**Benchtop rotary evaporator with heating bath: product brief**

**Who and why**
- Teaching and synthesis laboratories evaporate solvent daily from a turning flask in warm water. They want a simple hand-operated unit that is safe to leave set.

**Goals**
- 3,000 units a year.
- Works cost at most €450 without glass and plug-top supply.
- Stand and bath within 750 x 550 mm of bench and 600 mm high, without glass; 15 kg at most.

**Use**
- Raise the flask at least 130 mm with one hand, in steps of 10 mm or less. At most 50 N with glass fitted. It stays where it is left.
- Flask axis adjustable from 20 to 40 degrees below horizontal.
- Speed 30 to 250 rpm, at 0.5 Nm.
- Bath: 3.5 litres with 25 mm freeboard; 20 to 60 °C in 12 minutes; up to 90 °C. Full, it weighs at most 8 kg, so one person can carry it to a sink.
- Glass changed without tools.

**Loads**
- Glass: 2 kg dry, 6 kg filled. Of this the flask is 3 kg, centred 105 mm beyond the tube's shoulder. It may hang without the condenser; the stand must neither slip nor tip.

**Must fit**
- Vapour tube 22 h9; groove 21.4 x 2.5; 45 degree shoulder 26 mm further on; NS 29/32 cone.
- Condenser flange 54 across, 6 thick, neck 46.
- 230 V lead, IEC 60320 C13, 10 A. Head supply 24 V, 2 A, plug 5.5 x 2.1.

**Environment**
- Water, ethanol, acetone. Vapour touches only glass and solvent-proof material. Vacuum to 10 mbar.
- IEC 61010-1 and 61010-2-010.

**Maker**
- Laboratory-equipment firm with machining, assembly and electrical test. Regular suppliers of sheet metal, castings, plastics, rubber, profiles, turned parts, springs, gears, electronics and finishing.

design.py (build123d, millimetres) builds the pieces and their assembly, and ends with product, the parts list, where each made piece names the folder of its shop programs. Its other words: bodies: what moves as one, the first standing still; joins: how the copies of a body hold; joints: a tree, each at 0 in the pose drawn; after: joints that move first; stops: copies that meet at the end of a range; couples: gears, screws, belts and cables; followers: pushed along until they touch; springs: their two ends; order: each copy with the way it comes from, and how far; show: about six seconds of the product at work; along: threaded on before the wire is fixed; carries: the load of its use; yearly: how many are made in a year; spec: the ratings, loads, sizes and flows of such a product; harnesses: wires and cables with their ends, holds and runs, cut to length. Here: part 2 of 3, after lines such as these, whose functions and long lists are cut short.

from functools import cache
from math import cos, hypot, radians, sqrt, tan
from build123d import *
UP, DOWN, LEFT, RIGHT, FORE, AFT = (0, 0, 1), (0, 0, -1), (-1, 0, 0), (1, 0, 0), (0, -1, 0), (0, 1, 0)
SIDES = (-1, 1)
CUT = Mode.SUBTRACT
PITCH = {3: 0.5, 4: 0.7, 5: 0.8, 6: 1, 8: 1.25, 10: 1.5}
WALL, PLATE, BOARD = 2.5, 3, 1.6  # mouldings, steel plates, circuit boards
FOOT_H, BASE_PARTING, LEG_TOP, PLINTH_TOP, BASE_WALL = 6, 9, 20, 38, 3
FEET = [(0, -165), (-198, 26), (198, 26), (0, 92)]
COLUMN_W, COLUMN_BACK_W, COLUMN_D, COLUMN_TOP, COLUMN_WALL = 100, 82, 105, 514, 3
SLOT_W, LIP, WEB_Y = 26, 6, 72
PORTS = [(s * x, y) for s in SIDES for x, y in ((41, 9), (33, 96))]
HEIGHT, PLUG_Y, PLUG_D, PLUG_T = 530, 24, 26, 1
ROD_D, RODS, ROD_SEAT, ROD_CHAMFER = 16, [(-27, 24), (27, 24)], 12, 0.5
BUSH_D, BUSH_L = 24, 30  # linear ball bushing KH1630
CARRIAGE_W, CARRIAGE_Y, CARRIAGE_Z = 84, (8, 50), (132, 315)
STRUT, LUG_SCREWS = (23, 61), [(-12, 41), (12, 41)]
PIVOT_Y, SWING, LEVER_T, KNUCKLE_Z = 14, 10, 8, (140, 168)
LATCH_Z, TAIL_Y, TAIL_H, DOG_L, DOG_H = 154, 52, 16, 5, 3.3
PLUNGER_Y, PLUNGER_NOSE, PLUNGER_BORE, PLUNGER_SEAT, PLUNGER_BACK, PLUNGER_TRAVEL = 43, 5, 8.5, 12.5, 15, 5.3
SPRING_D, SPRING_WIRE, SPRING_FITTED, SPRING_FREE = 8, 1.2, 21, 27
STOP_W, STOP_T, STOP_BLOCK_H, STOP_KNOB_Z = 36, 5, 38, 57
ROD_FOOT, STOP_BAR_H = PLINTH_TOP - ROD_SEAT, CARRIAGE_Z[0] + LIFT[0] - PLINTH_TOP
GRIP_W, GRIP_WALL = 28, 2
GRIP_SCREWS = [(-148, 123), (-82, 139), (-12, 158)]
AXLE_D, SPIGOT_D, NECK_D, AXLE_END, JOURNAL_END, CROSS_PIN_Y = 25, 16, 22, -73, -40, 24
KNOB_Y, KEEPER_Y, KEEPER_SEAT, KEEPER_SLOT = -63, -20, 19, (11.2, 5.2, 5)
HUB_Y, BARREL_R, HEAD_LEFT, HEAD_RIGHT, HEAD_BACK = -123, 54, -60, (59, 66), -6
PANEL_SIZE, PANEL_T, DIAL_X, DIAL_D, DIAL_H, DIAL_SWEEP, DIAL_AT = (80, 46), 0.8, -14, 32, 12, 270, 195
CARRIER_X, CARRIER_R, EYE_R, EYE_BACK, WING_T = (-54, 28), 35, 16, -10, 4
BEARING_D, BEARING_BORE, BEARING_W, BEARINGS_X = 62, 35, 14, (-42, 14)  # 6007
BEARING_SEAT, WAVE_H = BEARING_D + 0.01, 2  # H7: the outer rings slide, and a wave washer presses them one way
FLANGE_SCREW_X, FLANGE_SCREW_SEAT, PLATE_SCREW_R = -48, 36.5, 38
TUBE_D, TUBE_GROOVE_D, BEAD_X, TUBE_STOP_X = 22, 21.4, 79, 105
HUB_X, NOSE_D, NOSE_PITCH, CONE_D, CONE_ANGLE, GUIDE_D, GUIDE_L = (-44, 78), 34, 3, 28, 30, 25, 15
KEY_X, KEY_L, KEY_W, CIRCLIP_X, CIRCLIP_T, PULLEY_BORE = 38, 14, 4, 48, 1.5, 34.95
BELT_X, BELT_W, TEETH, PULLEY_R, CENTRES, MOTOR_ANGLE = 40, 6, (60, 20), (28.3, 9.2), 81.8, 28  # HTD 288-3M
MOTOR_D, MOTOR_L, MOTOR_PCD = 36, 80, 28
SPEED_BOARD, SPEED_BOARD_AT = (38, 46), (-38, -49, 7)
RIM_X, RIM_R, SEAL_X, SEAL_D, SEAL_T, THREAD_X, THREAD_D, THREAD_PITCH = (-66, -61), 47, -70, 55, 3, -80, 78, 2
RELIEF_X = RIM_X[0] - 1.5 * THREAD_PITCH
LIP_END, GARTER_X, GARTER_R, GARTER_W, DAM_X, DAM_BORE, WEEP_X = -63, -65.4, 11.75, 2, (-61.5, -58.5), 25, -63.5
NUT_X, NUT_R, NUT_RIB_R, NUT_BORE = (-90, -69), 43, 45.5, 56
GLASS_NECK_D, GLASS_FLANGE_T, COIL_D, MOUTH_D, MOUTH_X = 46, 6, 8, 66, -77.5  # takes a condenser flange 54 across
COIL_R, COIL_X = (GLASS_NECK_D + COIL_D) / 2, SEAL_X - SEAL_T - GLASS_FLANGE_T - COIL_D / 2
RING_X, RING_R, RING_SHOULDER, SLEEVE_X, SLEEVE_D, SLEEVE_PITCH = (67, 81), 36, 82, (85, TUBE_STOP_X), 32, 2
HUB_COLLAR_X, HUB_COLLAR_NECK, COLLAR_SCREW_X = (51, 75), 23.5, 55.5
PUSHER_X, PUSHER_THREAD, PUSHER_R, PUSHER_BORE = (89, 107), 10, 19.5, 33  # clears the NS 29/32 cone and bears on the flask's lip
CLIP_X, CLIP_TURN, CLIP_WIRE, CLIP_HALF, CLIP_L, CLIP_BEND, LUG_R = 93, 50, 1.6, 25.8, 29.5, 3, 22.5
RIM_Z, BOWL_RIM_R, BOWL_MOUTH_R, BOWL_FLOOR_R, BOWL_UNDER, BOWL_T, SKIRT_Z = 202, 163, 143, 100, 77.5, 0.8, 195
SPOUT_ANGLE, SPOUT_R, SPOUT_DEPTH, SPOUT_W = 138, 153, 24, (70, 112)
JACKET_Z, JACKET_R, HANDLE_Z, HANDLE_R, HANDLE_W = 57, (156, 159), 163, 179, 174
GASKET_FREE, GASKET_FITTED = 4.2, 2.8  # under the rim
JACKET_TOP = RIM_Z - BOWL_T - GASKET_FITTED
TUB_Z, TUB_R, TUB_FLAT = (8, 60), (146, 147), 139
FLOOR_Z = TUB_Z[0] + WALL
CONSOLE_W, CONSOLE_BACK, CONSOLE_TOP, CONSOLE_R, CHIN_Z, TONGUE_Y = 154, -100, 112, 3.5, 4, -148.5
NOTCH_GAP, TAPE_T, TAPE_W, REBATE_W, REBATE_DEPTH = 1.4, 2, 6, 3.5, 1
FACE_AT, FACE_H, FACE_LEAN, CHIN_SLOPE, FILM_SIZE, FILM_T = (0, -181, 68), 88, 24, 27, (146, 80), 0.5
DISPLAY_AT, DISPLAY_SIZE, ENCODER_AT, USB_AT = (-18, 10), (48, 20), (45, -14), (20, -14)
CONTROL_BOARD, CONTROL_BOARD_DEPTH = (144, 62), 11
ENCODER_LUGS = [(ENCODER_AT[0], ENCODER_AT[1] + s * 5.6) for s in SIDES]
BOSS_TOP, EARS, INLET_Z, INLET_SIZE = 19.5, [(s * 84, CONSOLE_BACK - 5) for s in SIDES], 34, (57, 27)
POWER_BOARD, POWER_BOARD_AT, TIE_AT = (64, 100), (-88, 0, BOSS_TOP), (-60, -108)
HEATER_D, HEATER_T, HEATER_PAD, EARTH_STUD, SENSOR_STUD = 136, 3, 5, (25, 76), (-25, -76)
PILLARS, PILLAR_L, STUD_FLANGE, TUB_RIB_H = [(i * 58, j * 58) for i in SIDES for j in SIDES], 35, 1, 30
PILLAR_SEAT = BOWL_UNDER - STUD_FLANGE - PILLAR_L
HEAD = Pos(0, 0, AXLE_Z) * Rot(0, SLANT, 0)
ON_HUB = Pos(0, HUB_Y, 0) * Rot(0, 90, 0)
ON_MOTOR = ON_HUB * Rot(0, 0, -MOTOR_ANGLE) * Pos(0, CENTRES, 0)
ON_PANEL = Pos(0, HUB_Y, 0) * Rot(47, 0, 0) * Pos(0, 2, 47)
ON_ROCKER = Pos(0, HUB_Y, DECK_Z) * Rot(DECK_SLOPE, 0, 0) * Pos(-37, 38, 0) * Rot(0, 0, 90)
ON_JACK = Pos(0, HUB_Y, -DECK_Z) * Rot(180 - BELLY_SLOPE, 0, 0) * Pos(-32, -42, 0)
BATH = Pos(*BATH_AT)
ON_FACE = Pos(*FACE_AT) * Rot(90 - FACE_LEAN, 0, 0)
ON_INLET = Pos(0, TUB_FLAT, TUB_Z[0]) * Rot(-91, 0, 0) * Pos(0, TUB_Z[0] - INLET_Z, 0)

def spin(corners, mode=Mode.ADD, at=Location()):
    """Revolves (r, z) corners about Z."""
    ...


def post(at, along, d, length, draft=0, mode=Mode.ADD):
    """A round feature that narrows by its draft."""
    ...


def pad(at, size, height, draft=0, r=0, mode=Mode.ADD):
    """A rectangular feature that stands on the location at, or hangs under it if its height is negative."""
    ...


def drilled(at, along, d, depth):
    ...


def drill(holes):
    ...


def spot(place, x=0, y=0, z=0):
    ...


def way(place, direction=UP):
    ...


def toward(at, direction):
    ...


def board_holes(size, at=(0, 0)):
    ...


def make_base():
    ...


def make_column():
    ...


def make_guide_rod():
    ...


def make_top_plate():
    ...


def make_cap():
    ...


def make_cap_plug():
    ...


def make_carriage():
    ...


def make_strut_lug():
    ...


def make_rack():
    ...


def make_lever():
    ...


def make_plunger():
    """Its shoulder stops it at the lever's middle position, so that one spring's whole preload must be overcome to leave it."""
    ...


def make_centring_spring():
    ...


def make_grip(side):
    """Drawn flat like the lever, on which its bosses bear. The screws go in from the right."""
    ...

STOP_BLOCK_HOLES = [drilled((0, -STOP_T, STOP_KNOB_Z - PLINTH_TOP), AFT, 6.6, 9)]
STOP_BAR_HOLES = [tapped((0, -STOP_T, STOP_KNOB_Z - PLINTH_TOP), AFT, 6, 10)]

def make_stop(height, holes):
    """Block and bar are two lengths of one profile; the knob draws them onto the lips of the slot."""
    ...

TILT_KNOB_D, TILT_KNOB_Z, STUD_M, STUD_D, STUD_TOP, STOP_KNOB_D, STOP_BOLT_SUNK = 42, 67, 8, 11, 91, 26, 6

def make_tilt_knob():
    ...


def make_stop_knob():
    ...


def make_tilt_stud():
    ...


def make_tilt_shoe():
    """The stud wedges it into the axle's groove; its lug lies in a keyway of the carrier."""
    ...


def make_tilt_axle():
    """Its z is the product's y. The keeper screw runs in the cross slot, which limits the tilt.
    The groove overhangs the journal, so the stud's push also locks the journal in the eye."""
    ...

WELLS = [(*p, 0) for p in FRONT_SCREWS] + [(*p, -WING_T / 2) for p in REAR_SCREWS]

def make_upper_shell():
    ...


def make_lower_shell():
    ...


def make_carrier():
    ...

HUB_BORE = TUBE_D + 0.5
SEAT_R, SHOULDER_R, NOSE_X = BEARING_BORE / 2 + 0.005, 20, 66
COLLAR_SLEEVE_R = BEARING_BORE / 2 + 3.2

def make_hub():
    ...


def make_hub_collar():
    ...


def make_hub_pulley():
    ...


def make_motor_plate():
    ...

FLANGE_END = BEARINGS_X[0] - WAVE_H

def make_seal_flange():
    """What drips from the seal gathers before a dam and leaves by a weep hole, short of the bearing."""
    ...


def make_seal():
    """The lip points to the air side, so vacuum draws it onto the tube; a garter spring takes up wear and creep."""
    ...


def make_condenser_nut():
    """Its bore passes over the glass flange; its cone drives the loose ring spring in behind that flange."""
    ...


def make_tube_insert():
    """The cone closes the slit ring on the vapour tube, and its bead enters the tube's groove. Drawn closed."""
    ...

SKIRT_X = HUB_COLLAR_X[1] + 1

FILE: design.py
def make_lock_ring():
    (back, front), nose, sleeve = RING_X, NOSE_D / 2, SLEEVE_D / 2
    with BuildPart() as ring:
        spin([(RING_R - 3.9, SKIRT_X), (RING_R - 4.1, front - 1), (RING_R - 5, front), (nose + 3.2, front + 1),
              (nose + 3, SLEEVE_X[0] - 0.5), (sleeve, SLEEVE_X[0] - 0.5), (sleeve, TUBE_STOP_X), (sleeve - 2.2, TUBE_STOP_X), (sleeve - 3.2, TUBE_STOP_X - 1),
              (sleeve - 3.4, SLEEVE_X[0]), (HUB_BORE / 2, SLEEVE_X[0] - 0.5), (HUB_BORE / 2, RING_SHOULDER), (nose - 0.1, RING_SHOULDER), (nose, HUB_X[1] + 1),
              (nose, back), (nose + 3, back), (nose + 3.2, front - 2), (RING_R - 6.8, front - 2.8), (RING_R - 6.5, SKIRT_X)])
        for place in PolarLocations(RING_R - 3.8, 2, 160):
            pad(place * Pos(0, 0, SKIRT_X), (4, 17), front - SKIRT_X - 0.5, 3, r=1.5)
    return ring.part


CLIP_HOLES = [((0, s * (LUG_R - 4.6), CLIP_X), (0, s, 0), CLIP_WIRE + 0.1, 40) for s in SIDES]


def make_push_off_nut():
    (back, end), sleeve = PUSHER_X, SLEEVE_D / 2
    with BuildPart() as nut:
        spin([(sleeve, back), (PUSHER_R + 0.3, back), (PUSHER_R, end - 0.6), (PUSHER_R - 0.6, end), (PUSHER_BORE / 2 + 0.1, end),
              (PUSHER_BORE / 2, back + PUSHER_THREAD), (sleeve, back + PUSHER_THREAD)])
        for place in PolarLocations(PUSHER_R, 8, 22.5):
            pad(place * Pos(0.2, 0, back), (3.6, 6), end - back - 1.5, 1, r=1)
        for s in SIDES:
            pad(Pos(0, s * (LUG_R - 2.2), back), (6, 4.6), 9, 1, r=1)
        for hole in CLIP_HOLES:
            post(*hole, mode=CUT)
    return nut.part


CLIP_SIDE = [(LUG_R - 4.8, 0), (CLIP_HALF, 0), (CLIP_HALF, CLIP_L)]  # its ends spring into their holes
CLIP_CORNERS = [*[(-x, y) for x, y in CLIP_SIDE], *CLIP_SIDE[::-1]]


def make_flask_clip():
    """Its bar swings over the flask's lip and lies on the neck, square behind the lip. The nut draws it tight, and a pull only closes it."""
    with BuildPart() as clip:
        with BuildLine() as path:
            FilletPolyline(*CLIP_CORNERS, radius=CLIP_BEND)
        with BuildSketch(Plane(origin=CLIP_CORNERS[0], z_dir=LEFT)):
            Circle(CLIP_WIRE / 2)
        sweep(path=path.wire())
    return clip.part


DIAL_TICKS = [DIAL_AT + DIAL_SWEEP / 9 - k * DIAL_SWEEP / 9 for k in range(10)]
TICK_R = (DIAL_D / 2 + 3, DIAL_D / 2 + 5.5)


def scale_blank():
    with BuildSketch() as blank:
        RectangleRounded(*PANEL_SIZE, 3.7)
        with Locations((DIAL_X, 0)):
            Circle(DIAL_D / 2 + 1.5, mode=CUT)
    return blank.sketch


def make_scale_panel():
    with BuildPart() as panel:
        extrude(scale_blank(), PANEL_T)
        for angle in DIAL_TICKS:
            pad(Pos(DIAL_X, 0, PANEL_T) * Rot(0, 0, angle) * Pos(sum(TICK_R) / 2, 0), (TICK_R[1] - TICK_R[0], 0.2), -0.3, mode=CUT)
    return panel.part


def flatted(d, z, length, mode=Mode.ADD):
    """The 6 mm shaft of a control, with its flat."""
    with BuildSketch(Plane.XY.offset(z)) as section:
        Circle(d / 2)
        with Locations((d - 1.5, 0)):
            Rectangle(d, d, mode=CUT)
    extrude(section.sketch, length, mode=mode)


def dial_body(pointer):
    with BuildPart() as body:
        post((0, 0, 0), UP, DIAL_D, DIAL_H, 3)
        fillet(body.edges().group_by(Axis.Z)[-1], 1.2)
        if pointer:
            pad(Pos(DIAL_D / 4 + 1, 0, DIAL_H), (DIAL_D / 2, 1), -0.4, mode=CUT)
    return body.part


def make_dial(pointer):
    with BuildPart() as dial:
        add(dial_body(pointer))
        post((0, 0, 0), UP, DIAL_D - 4, DIAL_H - 2, 3, CUT)
        post((0, 0, DIAL_H - 1.5), DOWN, 9.4, 6.5, 1)
        flatted(5.91, 0, DIAL_H - 2, CUT)
        pad(Location(), (1.6, 12), DIAL_H - 2.5, 1, mode=CUT)  # a steel ring closes the slit hub on the shaft
    return dial.part


def make_board(size, lugs=()):
    with BuildPart() as board:
        pad(Location(), size, BOARD)
        for p in board_holes(size):
            post((*p, 0), UP, 3.2, BOARD, mode=CUT)
        for p in lugs:
            post((*p, 0), UP, 2.6, BOARD, mode=CUT)
    return board.part


# Bath

def bowl_form(t):
    """All that lies above the bowl's upper face (t = 0) or above its underside (t = BOWL_T)."""
    floor, rim, flange = BOWL_UNDER + BOWL_T - t, RIM_Z - t, SKIRT_Z - 4 - t
    lean = (BOWL_MOUTH_R - BOWL_FLOOR_R) / (RIM_Z - BOWL_UNDER - BOWL_T)
    wall = lambda z: BOWL_MOUTH_R + (z - RIM_Z) * lean + t * hypot(1, lean)
    with BuildPart() as spout:
        with BuildSketch(Plane.XZ) as section:
            Polygon((110, RIM_Z + 8), (110, RIM_Z - SPOUT_DEPTH - 14 - 1.1 * t), (SPOUT_R - 7 + 0.7 * t, RIM_Z - SPOUT_DEPTH + 4 - 0.8 * t),
                    (SPOUT_R + 2.8 + 1.06 * t, RIM_Z + 8), align=None)
            fillet(section.vertices().sort_by(Axis.X)[-2], 8 + t)
        revolve(axis=Axis.Z)
        with BuildSketch(Plane.YZ):
            low, high = SPOUT_W[0] / 2 - 14 + 1.33 * t, SPOUT_W[1] / 2 + 7 + 1.33 * t
            Polygon((-low, RIM_Z - SPOUT_DEPTH - 16), (low, RIM_Z - SPOUT_DEPTH - 16), (high, RIM_Z + 8), (-high, RIM_Z + 8), align=None)
        extrude(amount=BOWL_RIM_R, mode=Mode.INTERSECT)
        fillet([e for e in spout.edges() if abs(e.center().Y) > 15 and e.center().Z < RIM_Z + 7 and hypot(e.center().X, e.center().Y) > 112], 7 + t)
    with BuildPart() as form:
        with BuildSketch(Plane.XZ) as section:
            corners = [(wall(floor), floor), (wall(rim), rim), (BOWL_RIM_R - t - 0.3, rim), (BOWL_RIM_R - t + 0.5, flange)]
            Polygon((0, floor), *corners, (BOWL_RIM_R + 30, flange), (BOWL_RIM_R + 30, RIM_Z + 30), (0, RIM_Z + 30), align=None)
            for corner, r in zip(corners, (15 + t, 6 - t, 3.5 - t, 1.6 + t)):
                fillet(section.vertices().sort_by_distance((*corner, 0))[0], r)
        revolve(axis=Axis.Z)
        add(Rot(0, 0, SPOUT_ANGLE) * spout.part)
        fillet(form.edges(Select.NEW), 4 - t)
    return form.part


def make_bowl():
    """The drawing flange is trimmed off, so the skirt's edge points down, close to the jacket, and is polished round."""
    with BuildPart() as bowl:
        add(bowl_form(BOWL_T))
        add(bowl_form(0), mode=CUT)
        add(make_ring(2 * JACKET_R[1], 2 * BOWL_RIM_R + 70, SKIRT_Z), mode=CUT)
    return bowl.part


def jacket_notch(gap=NOTCH_GAP, mode=CUT):
    """The console's outline where it passes the jacket, grown by gap."""
    half, top = CONSOLE_W / 2 + 0.2 + gap, CONSOLE_TOP + gap
    with BuildSketch(Plane.XZ.offset(-CONSOLE_BACK)) as outline:
        Polygon((-half - 1.1, 0), (half + 1.1, 0), (half, top), (-half, top), align=None)
        fillet(outline.vertices().group_by(Axis.Y)[-1], CONSOLE_R + gap)
    extrude(outline.sketch, 70, mode=mode)


def jacket_layer(near, far):
    """Keeps what lies between two depths under the jacket's outside."""
    low, high = JACKET_R
    spin([(low - near, JACKET_Z), (high - near, HANDLE_Z), (high - far, HANDLE_Z), (low - far, JACKET_Z)], Mode.INTERSECT)


JACKET_INSIDE = [(JACKET_R[1] - 2.6, JACKET_TOP), (JACKET_R[1] - 3, HANDLE_Z), (JACKET_R[0] - 2.6, TUB_Z[1] + WALL), (TUB_R[1] - 5, TUB_Z[1] + WALL),
                 (TUB_R[1] - 5, TUB_Z[1])]


def make_jacket():
    low, high = JACKET_R
    with BuildPart() as handles:
        with BuildSketch(Plane.XY.offset(HANDLE_Z)) as plan:
            Circle(HANDLE_R)
            Rectangle(2 * HANDLE_R + 2, HANDLE_W, mode=Mode.INTERSECT)
            fillet(plan.vertices(), 10)
        extrude(plan.sketch, 2, taper=30)
        extrude(plan.sketch, -16, taper=2)
        extrude(offset(plan.sketch, -3, mode=Mode.PRIVATE).moved(Pos(0, 0, -1)), -16, taper=-1, mode=CUT)
        spin([(high + 1, HANDLE_Z - 17), (high + 9, HANDLE_Z - 6), (HANDLE_R + 5, HANDLE_Z - 6), (HANDLE_R + 5, HANDLE_Z - 17)], CUT)
        post((0, 0, 0), UP, 2 * high - 3, RIM_Z, mode=CUT)
    with BuildPart() as rebate:
        jacket_notch(NOTCH_GAP + REBATE_W, Mode.ADD)
        jacket_layer(-1, REBATE_DEPTH)
    with BuildPart() as jacket:
        spin([*JACKET_INSIDE, (TUB_R[1] + 0.3, TUB_Z[1]), (TUB_R[1] + 0.5, JACKET_Z), (TUB_R[1] + 2, JACKET_Z), (TUB_R[1] + 2.2, TUB_Z[1]), (low - 2.6, TUB_Z[1]),
              (low - 2.5, JACKET_Z), (low, JACKET_Z), (high, HANDLE_Z), (high - 0.4, JACKET_TOP)])
        add(handles.part)
        jacket_notch()
        add(rebate.part, mode=CUT)
    return jacket.part


def tub_form(inset):
    low = TUB_Z[0] + inset
    with BuildPart() as form:
        spin([(0, low), (TUB_R[0] - inset, low), (TUB_R[1] - inset, TUB_Z[1]), (0, TUB_Z[1])])
        fillet(form.edges().filter_by(GeomType.CIRCLE).sort_by(Axis.Z)[0], 3 - inset)
        pad(ON_INLET * Pos(0, 0, -inset), (160, 80), 30, mode=CUT)
    return form.part


def tub_notch(mode=CUT):
    pad(Pos(0, -140, FLOOR_Z), (CONSOLE_W + 3, 50), TUB_Z[1], -0.6, mode=mode)


def inlet_window(mode=CUT):
    pad(Pos(0, TUB_FLAT - WALL - 1, INLET_Z) * Rot(-90, 0, 0), (INLET_SIZE[0] + 0.2, INLET_SIZE[1] + 0.2), 60, -0.6, mode=mode)


RESET_TOP = BOWL_UNDER - HEATER_PAD - 10.5
TUB_WELLS = [((0, 0, TUB_Z[0]), UP, 9, RESET_TOP - 2 - TUB_Z[0], 1), *[((*p, TUB_Z[0]), UP, 9.8, PILLAR_SEAT - WALL - TUB_Z[0], 1) for p in PILLARS]]
VENTS = [*[(x, s * 18) for x in range(70, 111, 8) for s in SIDES], (-132, 0), (0, -90), (45, 100)]  # air, and a drain between each two ribs


def make_tub():
    """Two crossed ribs carry the pillars' pull to the wall, and keep water from the power board's quarter."""
    with BuildPart() as tub:
        add(tub_form(0))
        pad(Pos(0, TONGUE_Y + 20, FLOOR_Z), (CONSOLE_W - 6, 40), -WALL, 2)
        add(tub_form(WALL), mode=CUT)
        tub_notch()
        inlet_window()
        for s in SIDES:
            pad(Pos(0, 0, FLOOR_Z) * Rot(0, 0, s * 45), (2 * TUB_R[0] - 2, 2), TUB_RIB_H, 0.55)
            pad(Pos(TIE_AT[0] + s * 3, TIE_AT[1], FLOOR_Z), (2, 4), -WALL, 2, mode=CUT)
        post((0, 0, FLOOR_Z), UP, 13.4, RESET_TOP - FLOOR_Z, 1)  # leads a pencil to the cut-out's button, and closes round the button
        post((0, 0, RESET_TOP), DOWN, 5.4, 2, mode=CUT)
        for p in PILLARS:
            post((*p, FLOOR_Z), UP, 14.2, PILLAR_SEAT - FLOOR_Z, 1)
            post((*p, PILLAR_SEAT), DOWN, 4.5, WALL, mode=CUT)
        for well in TUB_WELLS:
            post(*well, CUT)
        for p in VENTS:
            pad(Pos(*p, FLOOR_Z), (2.5, 24), -WALL, 2, mode=CUT)
        for p in (*board_holes(POWER_BOARD, POWER_BOARD_AT), *EARS):
            post((*p, FLOOR_Z), UP, 6.2, BOSS_TOP - FLOOR_Z, 1)
            post((*p, FLOOR_Z), UP, 2.4, 10, mode=CUT)
    return tub.part


def console_form(inset):
    """The console's solid shape, running on into the bath."""
    chin, brow = spot(ON_FACE, y=-FACE_H / 2)[1:], spot(ON_FACE, y=FACE_H / 2)[1:]
    with BuildPart() as form:
        with BuildSketch(Plane.YZ):
            Polygon(chin, (-40, chin[1] + (chin[0] + 40) * tan(radians(CHIN_SLOPE))), (-40, CONSOLE_TOP), (brow[0] + 8, CONSOLE_TOP), brow, align=None)
            if inset:
                offset(amount=-inset, kind=Kind.INTERSECTION)
        extrude(amount=CONSOLE_W, both=True)
        pad(ON_FACE, (CONSOLE_W - 2 * inset, 400), -200, -0.8, mode=Mode.INTERSECT)
        fillet([e for e in form.edges() if e.center().Y < -60], CONSOLE_R - inset)
    return form.part


@cache
def console_body():
    with BuildPart() as body:
        add(console_form(0))
        pad(ON_FACE, (FILM_SIZE[0] + 0.5, FILM_SIZE[1] + 0.5), -FILM_T, r=3.2, mode=CUT)
    return body.part


def usb_window(mode=CUT):
    for depth, size in ((WALL + 0.5, (8, 19)), (0.5, (11, 23))):
        pad(ON_FACE * Pos(CONSOLE_W / 2 - depth, *USB_AT) * Rot(0, 90, 0), size, 60, -1, r=size[0] / 3, mode=mode)


def under_ears(mode=CUT):
    pad(Pos(0, CONSOLE_BACK, BOSS_TOP), (300, 20), -200, mode=mode)


CONSOLE_HOLES = [drilled(spot(ON_FACE, *ENCODER_AT), way(ON_FACE, DOWN), 8, 4), *[drilled((*p, BOSS_TOP + WALL), DOWN, 3.2, 4) for p in EARS]]


@cache
def console_moulding():
    with BuildPart() as console:  # bosses and ears
        add(console_body())
        add(console_form(WALL), mode=CUT)
        pad(Pos(0, CONSOLE_BACK + 50, -80), (200, 100), 200, mode=CUT)
        pad(Pos(0, -140, CHIN_Z), (200, 100), -80, mode=CUT)
        post((0, 0, 0), UP, 2 * TUB_R[0] + 0.8, FLOOR_Z, mode=CUT)
        pad(Pos(0, TONGUE_Y + 19.5, 0), (CONSOLE_W - 4, 40), FLOOR_Z, mode=CUT)
        with BuildSketch(Plane.XY.offset(CONSOLE_TOP - 6)):
            Polygon((-64, -132), (64, -132), (70, CONSOLE_BACK), (-70, CONSOLE_BACK), align=None)
        extrude(amount=8, mode=CUT)
        under_ears()
        for x, y in EARS:
            with BuildSketch(Plane.XY.offset(BOSS_TOP)):
                Polygon(*[(x + dx * x / abs(x), y + dy) for dx, dy in ((-7, -5), (4.5, -5), (5.5, 5), (-7, 5))], align=None)
            extrude(amount=WALL, dir=UP)
        pad(ON_FACE * Pos(*DISPLAY_AT), (DISPLAY_SIZE[0] + 1, DISPLAY_SIZE[1] + 1), -WALL - 1, mode=CUT)
        for p in board_holes(CONTROL_BOARD):
            post(spot(ON_FACE, *p, 0.5 - WALL), way(ON_FACE, DOWN), 6.2, CONTROL_BOARD_DEPTH + 0.5 - WALL, 1)
            post(spot(ON_FACE, *p, -WALL + 0.2), way(ON_FACE, DOWN), 2.3, CONTROL_BOARD_DEPTH, mode=CUT)
        usb_window()
    return console.part


def make_console():
    with BuildPart() as console:
        add(console_moulding())
        drill(CONSOLE_HOLES)
    return console.part


def make_front_film():
    """Clear polyester, glued all over; it runs unbroken across the display."""
    with BuildPart() as film:
        pad(Location(), FILM_SIZE, FILM_T, r=3)
        post((*ENCODER_AT, 0), UP, 8, FILM_T, mode=CUT)
    return film.part


# Bought parts

def make_screw(d, length, head_d, head_h):
    with BuildPart() as screw:
        spin([(0, -length), (0.4 * d, -length), (d / 2, 0.12 * d - length), (d / 2, 0), (head_d / 2, 0), (head_d / 2, 0.8 * head_h), (0.4 * head_d, head_h), (0, head_h)])
        with BuildSketch(Plane.XY.offset(head_h)):
            RegularPolygon(0.42 * d, 6)
        extrude(amount=-head_h / 2, mode=CUT)
    return screw.part


def make_ring(bore, d, height):
    with BuildPart() as ring:
        spin([(bore / 2, 0), (d / 2, 0), (d / 2, height), (bore / 2, height)])
    return ring.part


def make_nut(bore, flats, height):
    with BuildPart() as nut:
        with BuildSketch():
            RegularPolygon(flats / 2, 6, major_radius=False)
            Circle(bore / 2, mode=CUT)
        extrude(amount=height)
    return nut.part


def make_turned(*corners):
    with BuildPart() as part:
        spin([(0, corners[0][1]), *corners, (0, corners[-1][1])])
    return part.part


def make_stop_bolt():
    with BuildPart() as bolt:
        add(make_nut(6, 10, 4))
        post((0, 0, 4), DOWN, 6, 29)
    return bolt.part


def make_strut_cylinder():
    with BuildPart() as cylinder:
        spin([(0, 12), (3, 12), (3, 0), (9.5, 0), (9.5, -215), (3.03, -215), (3.03, -20), (0, -20)])
    return cylinder.part


def make_bearing_ring(d, play):
    with BuildPart() as ring:  # the balls are drawn as a rib of the outer ring
        race = [(r + play, z) for r, z in ((21.8, 0), (21.8, 4), (20, 6), (20, 8), (21.8, 10), (21.8, BEARING_W))]
        spin([(d / 2, 0), *race, (d / 2, BEARING_W)])
    return ring.part


def make_circlip():
    with BuildPart() as clip:
        add(make_ring(BEARING_BORE - 2, BEARING_BORE + 5, CIRCLIP_T))
        pad(Pos(-BEARING_BORE / 2, 0), (8, 4), CIRCLIP_T, mode=CUT)
    return clip.part


def make_key():
    with BuildPart() as key:
        pad(Location(), (KEY_L, KEY_W), KEY_W, r=1.99)
    return key.part


def make_motor():
    with BuildPart() as motor:
        spin([(0, -MOTOR_L), (MOTOR_D / 2, -MOTOR_L), (MOTOR_D / 2, 0), (8, 0), (8, 2), (3.03, 2), (3.03, -10), (0, -10)])
        for s in SIDES:
            post((s * MOTOR_PCD / 2, 0, 0), DOWN, 3, 7, mode=CUT)
    return motor.part


def make_control_shaft(low, flat_from, top):
    with BuildPart() as shaft:
        post((0, 0, low), UP, 6, flat_from - low)
        flatted(6, flat_from, top - flat_from)
    return shaft.part


PULLEY_SCREW_Z = 7.8


def make_motor_pulley():
    r = PULLEY_R[1]
    with BuildPart() as pulley:
        spin([(0, -4.5), (r + 2, -4.5), (r + 2, -3.5), (r, -3.5), (r, 3.5), (r + 2, 3.5), (r + 2, 4.5), (7, 4.5), (7, 11), (0, 11)])
        flatted(6, -5, 17, CUT)
        post((0, 0, PULLEY_SCREW_Z), RIGHT, 3, 8, mode=CUT)
    return pulley.part


def make_belt():
    def loop(grow):
        big, small = PULLEY_R[0] + grow, PULLEY_R[1] + grow
        s = (big - small) / CENTRES
        c = sqrt(1 - s * s)
        with BuildSketch() as outline:
            with BuildLine():
                ThreePointArc((big * c, big * s), (0, -big), (-big * c, big * s))
                ThreePointArc((small * c, CENTRES + small * s), (0, CENTRES + small), (-small * c, CENTRES + small * s))
                for k in SIDES:
                    Line((k * big * c, big * s), (k * small * c, CENTRES + small * s))
            make_face()
        return outline.sketch
    with BuildPart() as belt:
        extrude(loop(1.3) - loop(0), BELT_W / 2, both=True)
    return belt.part


def make_garter(bore, coil):
    with BuildPart() as spring:  # a ring of coiled wire, drawn solid
        Torus((bore + coil) / 2, coil / 2)
    return spring.part


def make_wave_washer():
    rise = lambda a: (WAVE_H - 0.3) * (1 + cos(radians(3 * a))) / 2 - 0.1
    edges = [Edge.make_spline([spot(Rot(0, 0, a), r, 0, rise(a)) for a in range(0, 360, 15)], periodic=True, parameters=range(25)) for r in (27, 30.4)]
    return extrude(Face.make_surface_from_curves(*edges), 0.5, dir=UP)


def make_potentiometer():
    with BuildPart() as pot:
        spin([(0, -7.5), (8, -7.5), (8, 0), (3.5, 0), (3.5, 6.5), (3.03, 6.5), (3.03, -4), (0, -4)])
        pad(Pos(10, 0, -2), (8, 12), -1.2)
    return pot.part


def make_encoder():
    with BuildPart() as encoder:
        pad(Location(), (12, 12), 6.5)
        post((0, 0, 0), UP, 7, 12)
        post((0, 0, 3), UP, 6.06, 10, mode=CUT)
    return encoder.part


def snap_barbs(size, wall):
    with BuildSketch(Plane.XZ) as barbs:
        for s in SIDES:
            Polygon((s * size[0] / 2, -wall - 0.15), (s * (size[0] / 2 + 0.8), -wall - 0.15), (s * size[0] / 2, -wall - 5), align=None)
    extrude(barbs.sketch, 3, both=True)


def make_switch():
    with BuildPart() as switch:
        pad(Location(), (21.5, 15), 2, r=1)
        pad(Location(), (19, 12.7), -11)
        pad(Pos(0, 0, 2), (15.4, 10.1), -6, mode=CUT)
        snap_barbs((19, 12.7), WALL)
        for s in SIDES:
            pad(Pos(s * 3.5, 0, -11), (0.8, 4.8), -6)
    return switch.part


def make_switch_rocker():
    with BuildPart() as rocker:
        with BuildSketch(Plane.XZ):
            Polygon((-7, -1.5), (7, -1.5), (7, 2), (0, 2.5), (-7, 4.5), align=None)
        extrude(amount=5, both=True)
    return rocker.part


DISPLAY_H = CONTROL_BOARD_DEPTH - FILM_T - 0.2


def make_display_segments():
    bars = [(0, 6, 0), (3, 3, 90), (3, -3, 90), (0, -6, 0), (-3, -3, 90), (-3, 3, 90), (0, 0, 0)]
    with BuildPart() as segments:
        pad(Pos(0, 0, DISPLAY_H - 1), (36, 15), -1)
        with BuildSketch(Plane.XY.offset(DISPLAY_H)):
            with Locations(*[Pos(13 * digit + x, y) * Rot(0, 0, turn) for digit in (-1, 0, 1) for x, y, turn in bars]):
                Rectangle(4, 1.8)
            with Locations((6.5, -6)):
                Circle(0.9)
        extrude(amount=-1)
    return segments.part


def make_display():
    with BuildPart() as display:
        pad(Location(), DISPLAY_SIZE, DISPLAY_H)
        add(make_display_segments(), mode=CUT)
    return display.part


INLET_SPADES = {"L": -18, "N": -6, "PE": 14}


def make_inlet():
    with BuildPart() as inlet:  # IEC 60320 C14; its rocker is drawn fixed and its fuse drawer left out
        pad(Location(), (INLET_SIZE[0] + 5, INLET_SIZE[1] + 5), 2.5, r=2)
        pad(Location(), INLET_SIZE, -24)
        pad(Pos(-12, 0, 2.5), (24.5, 16.5), -18, r=2, mode=CUT)
        pad(Pos(18, 0, 2.5), (10, 16), 3, 10)
        snap_barbs(INLET_SIZE, WALL)
        for x, y in ((-19, -2), (-12, 2), (-5, -2)):
            pad(Pos(x, y, -15.5), (2, 4), 15 if y > 0 else 12.5)
        for x in INLET_SPADES.values():
            pad(Pos(x, 0, -24), (0.8, 6.3), -7)
    return inlet.part


HEATER_TERMINALS, CUTOUT_SCREWS = [(s * 10, 55) for s in SIDES], [(0, s * 12) for s in SIDES]


def make_heater():
    with BuildPart() as heater:
        with Locations((0, 0, -HEATER_T - 2)):
            Torus(56, 4)
        post((0, 0, 0), DOWN, HEATER_D, HEATER_T)
        post((0, 0, 0), DOWN, 36, HEATER_PAD)
        for p in CUTOUT_SCREWS:
            post((*p, 0), DOWN, 3, HEATER_PAD, mode=CUT)
        for p in HEATER_TERMINALS:
            post((*p, -HEATER_PAD), DOWN, 6.5, 9)
            pad(Pos(*p, -HEATER_PAD - 9), (0.8, 6.3), -7)
    return heater.part


def make_cutout():
    with BuildPart() as cutout:
        pad(Location(), (9, 31), -0.6, r=4)
        post((0, 0, 0), DOWN, 16, 10)
        for p in CUTOUT_SCREWS:
            post((*p, 0), DOWN, 3.3, 1, mode=CUT)
        post((0, 0, -10), DOWN, 4, 4)
        pad(Pos(0, 0, -8.6), (32, 6.3), -0.8)
    return cutout.part


def make_rim_gasket():
    inner, outer, low, seat = JACKET_R[1] - 2.6, JACKET_R[1] - 0.4, JACKET_TOP - 3, JACKET_TOP - (GASKET_FREE - GASKET_FITTED) / 2
    high = seat + GASKET_FREE
    with BuildPart() as gasket:  # drawn unsqueezed; it takes up the tolerances of bowl, jacket and pillars
        spin([(inner, low), (inner, seat), (outer, seat), (outer, low), (outer + 1, low), (outer + 1, high), (inner - 1, high), (inner - 1, low)])
    return gasket.part


def make_console_gasket():
    with BuildPart() as tape:  # drawn unsqueezed
        jacket_notch(TAPE_T, Mode.ADD)
        jacket_notch(0)
        jacket_layer(REBATE_DEPTH, REBATE_DEPTH + TAPE_W)
    return tape.part


def make_sensor():
    with BuildPart() as sensor:
        pad(Pos(3, 0), (16, 10), -1.8, r=3)
        post((7, 0, -2.2), RIGHT, 4, 12)
        post((0, 0, 0), DOWN, 5.7, 2, mode=CUT)
    return sensor.part


# Places

FLAT, FLIP = Plane.YZ.location, Rot(180, 0, 0)
HUB, MOTOR, PANEL, FACE = HEAD * ON_HUB, HEAD * ON_MOTOR, HEAD * ON_PANEL, BATH * ON_FACE
ROCKER, JACK, INLET = HEAD * ON_ROCKER, HEAD * ON_JACK, BATH * ON_INLET
DIAL = PANEL * Pos(DIAL_X, 0, 0) * Rot(0, 0, DIAL_AT)
POT = PANEL * Pos(DIAL_X, 0, -WALL) * Rot(0, 0, 90)
ENCODER = FACE * Pos(*ENCODER_AT, -CONTROL_BOARD_DEPTH)
CLIP = HEAD * Pos(CLIP_X, HUB_Y, 0) * Rot(CLIP_TURN, 0, 0) * FLAT
STOP_KNOB = toward((0, -STOP_T, STOP_KNOB_Z), FORE)
UNDER_BOWL = BATH * Pos(0, 0, BOWL_UNDER)
UNDER_HEATER = UNDER_BOWL * Pos(0, 0, -HEATER_PAD)
SENSOR = UNDER_BOWL * Pos(*SENSOR_STUD)

if __name__ == "__main__":
    m6, m5, m5_short, m4 = make_screw(6, 16, 10, 6), make_screw(5, 16, 8.5, 5), make_screw(5, 10, 8.5, 5), make_screw(4, 12, 7, 4)
    m4_pan, m3_pan, m3_short = make_screw(4, 12, 8, 3.1), make_screw(3, 8, 5.6, 2.4), make_screw(3, 5, 5.6, 2.4)
    grip_screw, board_screw = (make_screw(2.9, length, 5.5, 2.4) for length in (16, 9.5))
    foot, bath_foot = make_turned((10, -FOOT_H), (12, 0), (2.5, 0), (2.5, 6)), make_turned((8.4, -TUB_Z[0]), (10, 0))
    rod, bush = make_guide_rod(), make_ring(ROD_D + 0.05, BUSH_D + 0.01, BUSH_L)
    plunger, spring, set_screw = make_plunger(), make_centring_spring(), make_turned((5, -8), (5, 0))
    inner, outer = make_bearing_ring(BEARING_BORE, 0), make_bearing_ring(BEARING_D, 0.05)
    m4_insert = make_ring(4, 5, -6)
    stud, pillar, m4_nut = make_turned((2, -12), (2, -STUD_FLANGE), (2.75, -STUD_FLANGE), (2.75, 0)), make_nut(4, 8, PILLAR_L), make_nut(4, 7, 3.2)
    assembly = Compound(children=[
        Location() * make_base(),  # Base-1
        *[Pos(*p, FOOT_H) * foot for p in FEET],  # Foot
        Pos(0, 0, PLINTH_TOP) * make_column(),  # Column-1
        *[Pos(*p, PLINTH_TOP - 4) * FLIP * m5 for p in PORTS],  # Column screw
        *[Pos(*p, COLUMN_TOP + PLATE) * m5 for p in PORTS],  # Column screw
        *[Pos(*p, ROD_FOOT) * rod for p in RODS],  # Guide rod
        *[Pos(*p, ROD_FOOT - 4) * FLIP * m6 for p in RODS],  # Rod screw
        Pos(0, 0, COLUMN_TOP) * make_top_plate(),  # Top plate-1
        Pos(0, 0, COLUMN_TOP) * make_cap(),  # Cap-1
        Pos(0, PLUG_Y, COLUMN_TOP + PLATE + 2) * make_screw(3, 6, 5.5, 3),  # Cap screw-1
        Pos(0, PLUG_Y, HEIGHT - PLUG_T) * make_cap_plug(),  # Cap plug-1
        Pos(-PLATE / 2, 0, 0) * FLAT * make_rack(),  # Rack-1
        Pos(*STRUT, PLINTH_TOP) * make_turned((3, -8), (3, 0), (5, 0), (5, 5), (3, 5), (3, 232)),  # Gas spring rod-1
        Pos(*STRUT, CARRIAGE_Z[1]) * make_strut_cylinder(),  # Gas spring cylinder-1
        Pos(*STRUT, CARRIAGE_Z[1] + PLATE) * make_nut(6, 10, 5.2),  # Gas spring nut-1
        Location() * make_carriage(),  # Carriage-1
        *[Pos(*p, z) * bush for z in (CARRIAGE_Z[0], CARRIAGE_Z[1] - BUSH_L) for p in RODS],  # Ball bushing
        Pos(0, 0, CARRIAGE_Z[1]) * make_strut_lug(),  # Strut lug-1
        *[Pos(*p, CARRIAGE_Z[1] + PLATE) * m5_short for p in LUG_SCREWS],  # Lug screw
        Pos(-LEVER_T / 2, 0, 0) * FLAT * make_lever(),  # Lever-1
        Pos(0, PIVOT_Y, CARRIAGE_Z[0]) * make_turned((1.5, 8), (1.5, 0), (2.5, 0), (2.5, 45)),  # Pivot pin-1
        *[toward((0, PLUNGER_Y, LATCH_Z), (s, 0, 0)) * plunger for s in SIDES],  # Plunger
        *[toward((s * PLUNGER_BACK, PLUNGER_Y, LATCH_Z), (s, 0, 0)) * spring for s in SIDES],  # Centring spring
        *[toward((s * (PLUNGER_BACK + SPRING_FITTED + 8), PLUNGER_Y, LATCH_Z), (s, 0, 0)) * set_screw for s in SIDES],  # Spring screw
        FLAT * make_grip(-1),  # Left grip-1
        FLAT * make_grip(1),  # Right grip-1
        *[FLAT * Pos(*p, LEVER_T / 2 + GRIP_WALL) * grip_screw for p in GRIP_SCREWS],  # Grip screw
        Pos(0, 0, PLINTH_TOP) * make_stop(STOP_BLOCK_H, STOP_BLOCK_HOLES),  # Stop block-1
        Pos(0, LIP, PLINTH_TOP) * Rot(0, 0, 180) * make_stop(STOP_BAR_H, STOP_BAR_HOLES),  # Stop bar-1
        STOP_KNOB * make_stop_knob(),  # Stop knob-1
        STOP_KNOB * Pos(0, 0, STOP_BOLT_SUNK) * make_stop_bolt(),  # Stop bolt-1
        HEAD * Rot(-90, 0, 0) * make_tilt_axle(),  # Tilt axle-1
        Pos(0, CROSS_PIN_Y, CARRIAGE_Z[1] - 35) * make_ring(3.6, 6.08, 35),  # Cross pin-1
        HEAD * Rot(-90, 0, 0) * Pos(0, 0, KNOB_Y) * make_tilt_shoe(),  # Tilt shoe-1
        HEAD * make_carrier(),  # Carrier-1
        HEAD * Pos(0, KEEPER_Y, -KEEPER_SEAT) * FLIP * m5_short,  # Keeper screw-1
        HEAD * Pos(0, KNOB_Y, 0) * make_tilt_stud(),  # Tilt stud-1
        HEAD * Pos(0, KNOB_Y, TILT_KNOB_Z) * make_tilt_knob(),  # Tilt knob-1
        HUB * make_hub(),  # Hub-1
        HUB * Pos(0, 0, HUB_X[0]) * make_ring(TUBE_D + 0.1, GUIDE_D + 0.05, GUIDE_L),  # Tube guide-1
        *[HUB * Pos(0, 0, x) * inner for x in BEARINGS_X],  # Bearing inner ring
        *[HUB * Pos(0, 0, x) * outer for x in BEARINGS_X],  # Bearing outer ring
        HUB * Pos(0, 0, FLANGE_END) * make_wave_washer(),  # Wave washer-1
        HUB * make_seal_flange(),  # Seal flange-1
        *[HUB * toward((s * FLANGE_SCREW_SEAT, 0, FLANGE_SCREW_X), (s, 0, 0)) * m4 for s in SIDES],  # Carrier screw
        HUB * Pos(0, 0, CARRIER_X[1]) * make_motor_plate(),  # Motor plate-1
        *[HUB * Pos(s * PLATE_SCREW_R, 0, CARRIER_X[1] + PLATE) * m4 for s in SIDES],  # Carrier screw
        MOTOR * Pos(0, 0, CARRIER_X[1]) * make_motor(),  # Motor-1
        MOTOR * Pos(0, 0, CARRIER_X[1]) * make_control_shaft(-10, 5, 23),  # Motor shaft-1
        *[MOTOR * Pos(s * MOTOR_PCD / 2, 0, CARRIER_X[1] + PLATE) * make_ring(3.2, 6, 0.6) for s in SIDES],  # Motor washer
        *[MOTOR * Pos(s * MOTOR_PCD / 2, 0, CARRIER_X[1] + PLATE + 0.6) * m3_pan for s in SIDES],  # Motor screw
        MOTOR * Pos(0, 0, BELT_X) * make_motor_pulley(),  # Motor pulley-1
        MOTOR * toward((6.5, 0, BELT_X + PULLEY_SCREW_Z), RIGHT) * make_turned((1.5, -5), (1.5, 0)),  # Pulley screw-1
        HUB * Pos(BEARING_BORE / 2 - 2.5, 0, KEY_X) * Rot(0, 90, 0) * make_key(),  # Key-1
        HUB * make_hub_pulley(),  # Hub pulley-1
        HUB * Pos(0, 0, CIRCLIP_X) * make_circlip(),  # Circlip-1
        HUB * make_hub_collar(),  # Hub collar-1
        HUB * toward((COLLAR_SLEEVE_R, 0, COLLAR_SCREW_X), RIGHT) * m3_pan,  # Collar screw-1
        HUB * Pos(0, 0, BELT_X) * Rot(0, 0, -MOTOR_ANGLE) * make_belt(),  # Belt-1
        HEAD * Pos(*SPEED_BOARD_AT) * make_board(SPEED_BOARD),  # Speed board-1
        *[HEAD * Pos(*p, SPEED_BOARD_AT[2] + BOARD) * m3_pan for p in board_holes(SPEED_BOARD, SPEED_BOARD_AT)],  # Speed board screw
        HEAD * make_upper_shell(),  # Upper shell-1
        *[HEAD * Pos(x, y, -z) * FLIP * m4_insert for x, y, z in WELLS],  # Shell insert
        PANEL * make_scale_panel(),  # Scale panel-1
        POT * make_potentiometer(),  # Potentiometer-1
        DIAL * make_control_shaft(-6.5, 5, 11.6),  # Potentiometer shaft-1
        DIAL * make_nut(7, 10, 2),  # Potentiometer nut-1
        DIAL * Pos(0, 0, 1.6) * make_dial(True),  # Dial-1
        *[place * Pos(0, 0, 4.3) * make_ring(9, 9.8, 3) for place in (DIAL * Pos(0, 0, 1.6), FACE * Pos(*ENCODER_AT, 1))],  # Knob ring
        ROCKER * make_switch(),  # Switch-1
        ROCKER * make_switch_rocker(),  # Switch rocker-1
        HEAD * make_lower_shell(),  # Lower shell-1
        JACK * make_turned((3.25, -13), (3.25, -8), (4, -8), (4, 0), (5, 0), (5, 2), (2.8, 2), (2.8, -7), (1, -7), (1, 0)),  # Supply socket-1

        JACK * Pos(0, 0, -WALL - 4) * make_nut(8, 13, 4),  # Socket nut-1
        *[HEAD * Pos(x, y, z - WALL) * FLIP * m4_pan for x, y, z in WELLS],  # Shell screw
        HUB * make_seal(),  # Seal-1
        HUB * Pos(0, 0, GARTER_X) * make_garter(2 * GARTER_R, 1.5),  # Lip spring-1
        HUB * Pos(0, 0, COIL_X) * make_garter(GLASS_NECK_D, COIL_D),  # Ring spring-1
        HUB * make_condenser_nut(),  # Condenser nut-1
        HUB * make_tube_insert(),  # Tube insert-1
        HUB * make_lock_ring(),  # Lock ring-1
        HUB * Rot(0, 0, CLIP_TURN) * make_push_off_nut(),  # Push-off nut-1
        CLIP * make_flask_clip(),  # Flask clip-1
        BATH * make_tub(),  # Tub-1
        *[BATH * Rot(0, 0, 45) * place * Pos(0, 0, TUB_Z[0]) * bath_foot for place in PolarLocations(122, 4)],  # Bath foot
        INLET * make_inlet(),  # Mains inlet-1
        BATH * Pos(*POWER_BOARD_AT) * make_board(POWER_BOARD),  # Power board-1
        *[BATH * Pos(*p, POWER_BOARD_AT[2] + BOARD) * board_screw for p in board_holes(POWER_BOARD, POWER_BOARD_AT)],  # Power board screw
        BATH * make_console(),  # Console-1
        *[BATH * Pos(*p, BOSS_TOP + WALL) * board_screw for p in EARS],  # Console screw
        BATH * make_console_gasket(),  # Console gasket-1
        FACE * Pos(0, 0, -FILM_T) * make_front_film(),  # Front film-1
        FACE * Pos(0, 0, -CONTROL_BOARD_DEPTH - BOARD) * make_board(CONTROL_BOARD, ENCODER_LUGS),  # Control board-1
        *[FACE * Pos(*p, -CONTROL_BOARD_DEPTH - BOARD) * FLIP * board_screw for p in board_holes(CONTROL_BOARD)],  # Control board screw
        FACE * Pos(*DISPLAY_AT, -CONTROL_BOARD_DEPTH) * make_display(),  # Display-1
        FACE * Pos(*DISPLAY_AT, -CONTROL_BOARD_DEPTH) * make_display_segments(),  # Display segments-1
        ENCODER * make_encoder(),  # Encoder-1
        ENCODER * Pos(0, 0, 6) * make_ring(7, 12, 3),  # Encoder gasket-1
        ENCODER * make_control_shaft(3, 15, 22),  # Encoder shaft-1
        FACE * Pos(*ENCODER_AT, 1) * make_dial(False),  # Bath knob-1
        BATH * make_jacket(),  # Jacket-1
        BATH * make_rim_gasket(),  # Rim gasket-1
        BATH * make_bowl(),  # Bowl-1
        *[UNDER_BOWL * Pos(*p) * stud for p in (*PILLARS, SENSOR_STUD)],  # Weld stud
        UNDER_BOWL * Pos(*EARTH_STUD) * stud,  # Earth stud-1
        UNDER_BOWL * make_heater(),  # Heater-1
        *[BATH * Pos(*p, PILLAR_SEAT) * pillar for p in PILLARS],  # Pillar
        *[BATH * Pos(*p, PILLAR_SEAT - WALL) * FLIP * m4_pan for p in PILLARS],  # Pillar screw
        UNDER_HEATER * make_cutout(),  # Thermal cut-out-1
        *[UNDER_HEATER * Pos(*p, -0.6) * FLIP * m3_short for p in CUTOUT_SCREWS],  # Cut-out screw
        SENSOR * make_sensor(),  # Temperature sensor-1
        *[UNDER_BOWL * Pos(*p, -2.6) * make_ring(4.3, 8, 0.8) for p in (EARTH_STUD, SENSOR_STUD)],  # Lock washer
        *[UNDER_BOWL * Pos(*p, -5.8) * m4_nut for p in (EARTH_STUD, SENSOR_STUD)],  # Stud nut
    ])


def made(name, material, finish, **more):
    return {name: {"folder": name.lower().replace(" ", "_").replace("-", "_"), "material": material, "finish": finish, **more}}


def bought(name, sold_as, finish=None, **more):
    return {name: {"bought": sold_as, **({"finish": finish} if finish else {}), **more}}


def thread(male, d, start, end, pitch=None):
    """start and end are points, or heights on the piece's z axis."""
    start, end = ((0, 0, p) if isinstance(p, (int, float)) else p for p in (start, end))
    return {"male": male, "d": d, "pitch": pitch or PITCH[d], "from": start, "to": end}


def copies(name, *numbers):
    return [f"{name}-{n}" for n in numbers or (1,)]


def one(*names):
    return [f"{name}-1" for name in names]


def put(names, direction=None, travel=30, **more):
    names = [names if names[0] == "@" else f"{names}-1"] if isinstance(names, str) else names
    return {"put": names, **({"from": direction, "travel": travel} if direction else {}), **more}


def joint(name, kind, on, moves, at, axis, **more):
    return {"name": name, "type": kind, "on": on, "moves": moves, "at": at, "axis": axis, **more}


def wire_end(on, by, place, at, out, row=RIGHT, **more):
    """at, out and row are given in the frame of place."""
    return {"on": f"{on}-1", "by": by, "at": spot(place, *at), "out": way(place, out), "row": way(place, row), **more}


def socket(board, reference, **more):
    return {"board": f"{board}-1", "ref": reference, **more}


def act(name, joint, grip, at, by, curve, hold="Base"):
    return {"act": name, "joint": joint, "from": curve[0][0], "to": curve[-1][0], "grip": f"{grip}-1", "at": at, "hold": f"{hold}-1", "by": by,
            "curve": curve, "source": "worked"}


BLUE, GREY, WHITE, BLACK = "#5f86dd plastic", "#62686c plastic", "#eef0f3 plastic", "black plastic"
TO_FLASK, TO_CONDENSER, HEAD_UP, HEAD_DOWN = way(HEAD, RIGHT), way(HEAD, LEFT), way(HEAD), way(HEAD, DOWN)
FOUR, PLUNGERS = (1, 2, 3, 4), [(1, "left plunger", -1), (2, "right plunger", 1)]
THREADS = {
    "Hub": [thread(True, NOSE_D, NOSE_X, HUB_X[1], NOSE_PITCH)],
    "Lock ring": [thread(False, NOSE_D, RING_X[0], HUB_X[1] + 1, NOSE_PITCH), thread(True, SLEEVE_D, *SLEEVE_X, SLEEVE_PITCH)],
    "Push-off nut": [thread(False, SLEEVE_D, PUSHER_X[0], PUSHER_X[0] + PUSHER_THREAD, SLEEVE_PITCH)],
    "Seal flange": [thread(True, THREAD_D, THREAD_X, RELIEF_X, THREAD_PITCH)],
    "Condenser nut": [thread(False, THREAD_D, NUT_X[0] + 8, NUT_X[1], THREAD_PITCH)]}

product = {
    "name": "Rotary evaporator with hand lift and water bath",
    "yearly": 3000,
    "pieces": {
        **made("Base", "aluminium A380", "#62686c paint"),
        **made("Column", "aluminium 6063-T6", "#e4e9ec paint", inside="black paint"),
        **made("Guide rod", "hardened shaft steel", "chrome"),
        **made("Top plate", "steel DC01", "zinc steel"),
        **made("Cap", "PBT-GF30", GREY),
        **made("Cap plug", "PET", GREY),
        **made("Rack", "steel C45", "blackened steel"),
        **made("Carriage", "aluminium 6063-T6", "#1b1b1d anodised"),
        **made("Strut lug", "steel DC01", "zinc steel"),
        **made("Lever", "steel C45", "blackened steel"),
        **made("Plunger", "free-cutting steel 11SMnPb30", "blackened steel"),
        **made("Centring spring", "spring steel", "steel"),
        **made("Left grip", "PP-GF30", GREY),
        **made("Right grip", "PP-GF30", GREY),
        **made("Stop block", "aluminium 6063-T6", "#1b1b1d anodised"),
        **made("Stop bar", "aluminium 6063-T6", "#1b1b1d anodised"),
        **made("Stop knob", "bakelite", BLACK),
        **made("Tilt axle", "stainless steel 303", "stainless steel"),
        **made("Tilt shoe", "sintered steel", "blackened steel"),
        **made("Tilt stud", "free-cutting steel 11SMnPb30", "nickel", threads=[thread(True, STUD_M, 16, 36)]),
        **made("Tilt knob", "bakelite", BLACK),
        **made("Carrier", "aluminium A380", "aluminium"),
        **made("Hub", "stainless steel 303", "stainless steel", threads=THREADS["Hub"]),
        **made("Hub pulley", "acetal (POM)", BLACK),
        **made("Hub collar", "PP-GF30", BLACK),
        **made("Motor plate", "steel DC01", "zinc steel"),
        **made("Seal flange", "aluminium 6061-T6", "#1b1b1d anodised", threads=THREADS["Seal flange"]),
        **made("Seal", "PTFE", "#3a3a3a plastic"),  # a carbon-filled grade
        **made("Condenser nut", "PP-GF30", BLACK, threads=THREADS["Condenser nut"]),
        **made("Tube insert", "acetal (POM)", BLACK),
        **made("Lock ring", "PP-GF30", BLACK, threads=THREADS["Lock ring"]),
        **made("Push-off nut", "PP-GF30", BLACK, threads=THREADS["Push-off nut"]),
        **made("Flask clip", "stainless spring steel 301", "stainless steel", flexible=True),
        **made("Upper shell", "PBT-GF30", BLUE),
        **made("Lower shell", "PBT-GF30", BLUE),
        **made("Scale panel", "PET", "#4c555b plastic"),
        **made("Dial", "PA6", GREY),
        **made("Speed board", "FR4", "green"),
        **made("Tub", "PBT-GF30 V0", WHITE),
        **made("Jacket", "PBT-GF30 V0", WHITE),
        **made("Bowl", "stainless steel 304", "polished stainless steel"),
        **made("Console", "PBT-GF30 V0", BLUE),
        **made("Front film", "PET", "clear"),
        **made("Bath knob", "PA6", GREY),
        **made("Control board", "FR4", "green"),
        **made("Power board", "FR4", "green"),
        **bought("Foot", "rubber foot 24 x 6 with M5 stud", "black rubber", material="rubber", threads=[thread(True, 5, 0, 6)]),
        **bought("Bath foot", "FOOT 20x8"),
        **bought("Column screw", "ISO4762 M5x16"),
        **bought("Rod screw", "ISO4762 M6x16"),
        **bought("Cap screw", "ISO4762 M3x6"),
        **bought("Lug screw", "ISO4762 M5x10"),
        **bought("Keeper screw", "ISO4762 M5x10"),
        **bought("Carrier screw", "ISO4762 M4x12"),
        **bought("Spring screw", "ISO4026 M10x8"),  # set with thread locker
        **bought("Stop bolt", "ISO4017 M6x25"),
        **bought("Grip screw", "TAPPING 2.9x16", "blackened steel"),
        **bought("Control board screw", "TAPPING 2.9x9.5"),
        **bought("Power board screw", "TAPPING 2.9x9.5"),
        **bought("Shell screw", "ISO7045 M4x12"),
        **bought("Pillar screw", "ISO7045 M4x12"),
        **bought("Motor screw", "ISO7045 M3x8"),
        **bought("Speed board screw", "ISO7045 M3x8"),
        **bought("Console screw", "TAPPING 2.9x9.5"),
        **bought("Cut-out screw", "ISO7045 M3x5"),
        **bought("Shell insert", "INSERT M4x6"),
        **bought("Gas spring nut", "ISO4032 M6"),
        **bought("Stud nut", "ISO4032 M4"),
        **bought("Socket nut", "ISO4035 M8x1"),
        **bought("Pivot pin", "pull-out dowel pin DIN 7979 D 5 x 45", "steel", material="bearing steel 100Cr6"),
        **bought("Collar screw", "ISO7045 M3x8"),
        **bought("Pulley screw", "ISO4026 M3x5"),  # set with thread locker
        **bought("Motor washer", "serrated lock washer DIN 6798 A 3.2", "stainless steel", material="stainless spring steel 301"),  # drawn flat
        **bought("Knob ring", "knob compression ring 9 x 3", "blackened steel", material="spring steel", flexible=True),
        **bought("Rim gasket", "edge profile of silicone foam, for a 2 mm wall", "grey rubber", material="silicone foam"),
        **bought("Console gasket", "self-adhesive tape of closed-cell silicone foam 6 x 2", "black rubber", material="silicone foam"),
        **bought("Encoder gasket", "washer of closed-cell silicone foam 7 x 12 x 3", "black rubber", material="silicone foam"),  # drawn unsqueezed
        **bought("Cross pin", "slotted spring pin ISO 8752 6 x 35", "blackened steel", material="spring steel"),
        **bought("Bearing inner ring", "BEARING 6007"),
        **bought("Bearing outer ring", "BEARING 6007"),
        **bought("Supply socket", "JACK 5.5x2.1"),
        **bought("Wave washer", "wave washer for a 62 mm bearing, 120 N", "blackened steel", material="spring steel", flexible=True),
        **bought("Ball bushing", "linear ball bushing KH1630 16 x 24 x 30", "steel", grams=28),
        **bought("Tube guide", "polymer plain bearing 22 x 25 x 15", BLACK, material="acetal (POM)"),
        **bought("Gas spring rod", "damped gas spring 90 N, 6/19, stroke 160", "chrome", grams=50, threads=[thread(True, 6, -8, 0)]),
        **bought("Gas spring cylinder", "damped gas spring 90 N, 6/19, stroke 160", "black paint", grams=130, threads=[thread(True, 6, 0, 12)]),
        **bought("Key", "parallel key DIN 6885 A 4 x 4 x 14", "steel", material="steel C45"),
        **bought("Circlip", "circlip DIN 471 35 x 1.5", "blackened steel", material="spring steel", flexible=True),
        **bought("Motor", "planetary gear motor 24 V 30 W 950 rpm with Hall sensor", "zinc steel", grams=380,
                 threads=[thread(False, 3, (s * MOTOR_PCD / 2, 0, 0), (s * MOTOR_PCD / 2, 0, -7)) for s in SIDES]),
        **bought("Motor shaft", "planetary gear motor 24 V 30 W 950 rpm with Hall sensor", "steel", grams=8),
        **bought("Motor pulley", "toothed pulley HTD 3M, 20 teeth, 6 mm D bore", "aluminium", material="aluminium 6061-T6",
                 threads=[thread(False, 3, (1.5, 0, PULLEY_SCREW_Z), (7, 0, PULLEY_SCREW_Z))]),
        **bought("Belt", "toothed belt HTD 288-3M-6", "black rubber", material="rubber CR"),
        **bought("Ring spring", "garter spring 46 x 8", "stainless steel", material="stainless spring steel 301", grams=12),
        **bought("Lip spring", "garter spring 21.5 x 1.5", "stainless steel", material="stainless spring steel 301", grams=0.3),  # stretched by 2 in its groove
        **bought("Potentiometer", "potentiometer 16 mm 10k linear", "zinc steel", grams=6, threads=[thread(True, 7, 0, 6.5, 0.75)]),
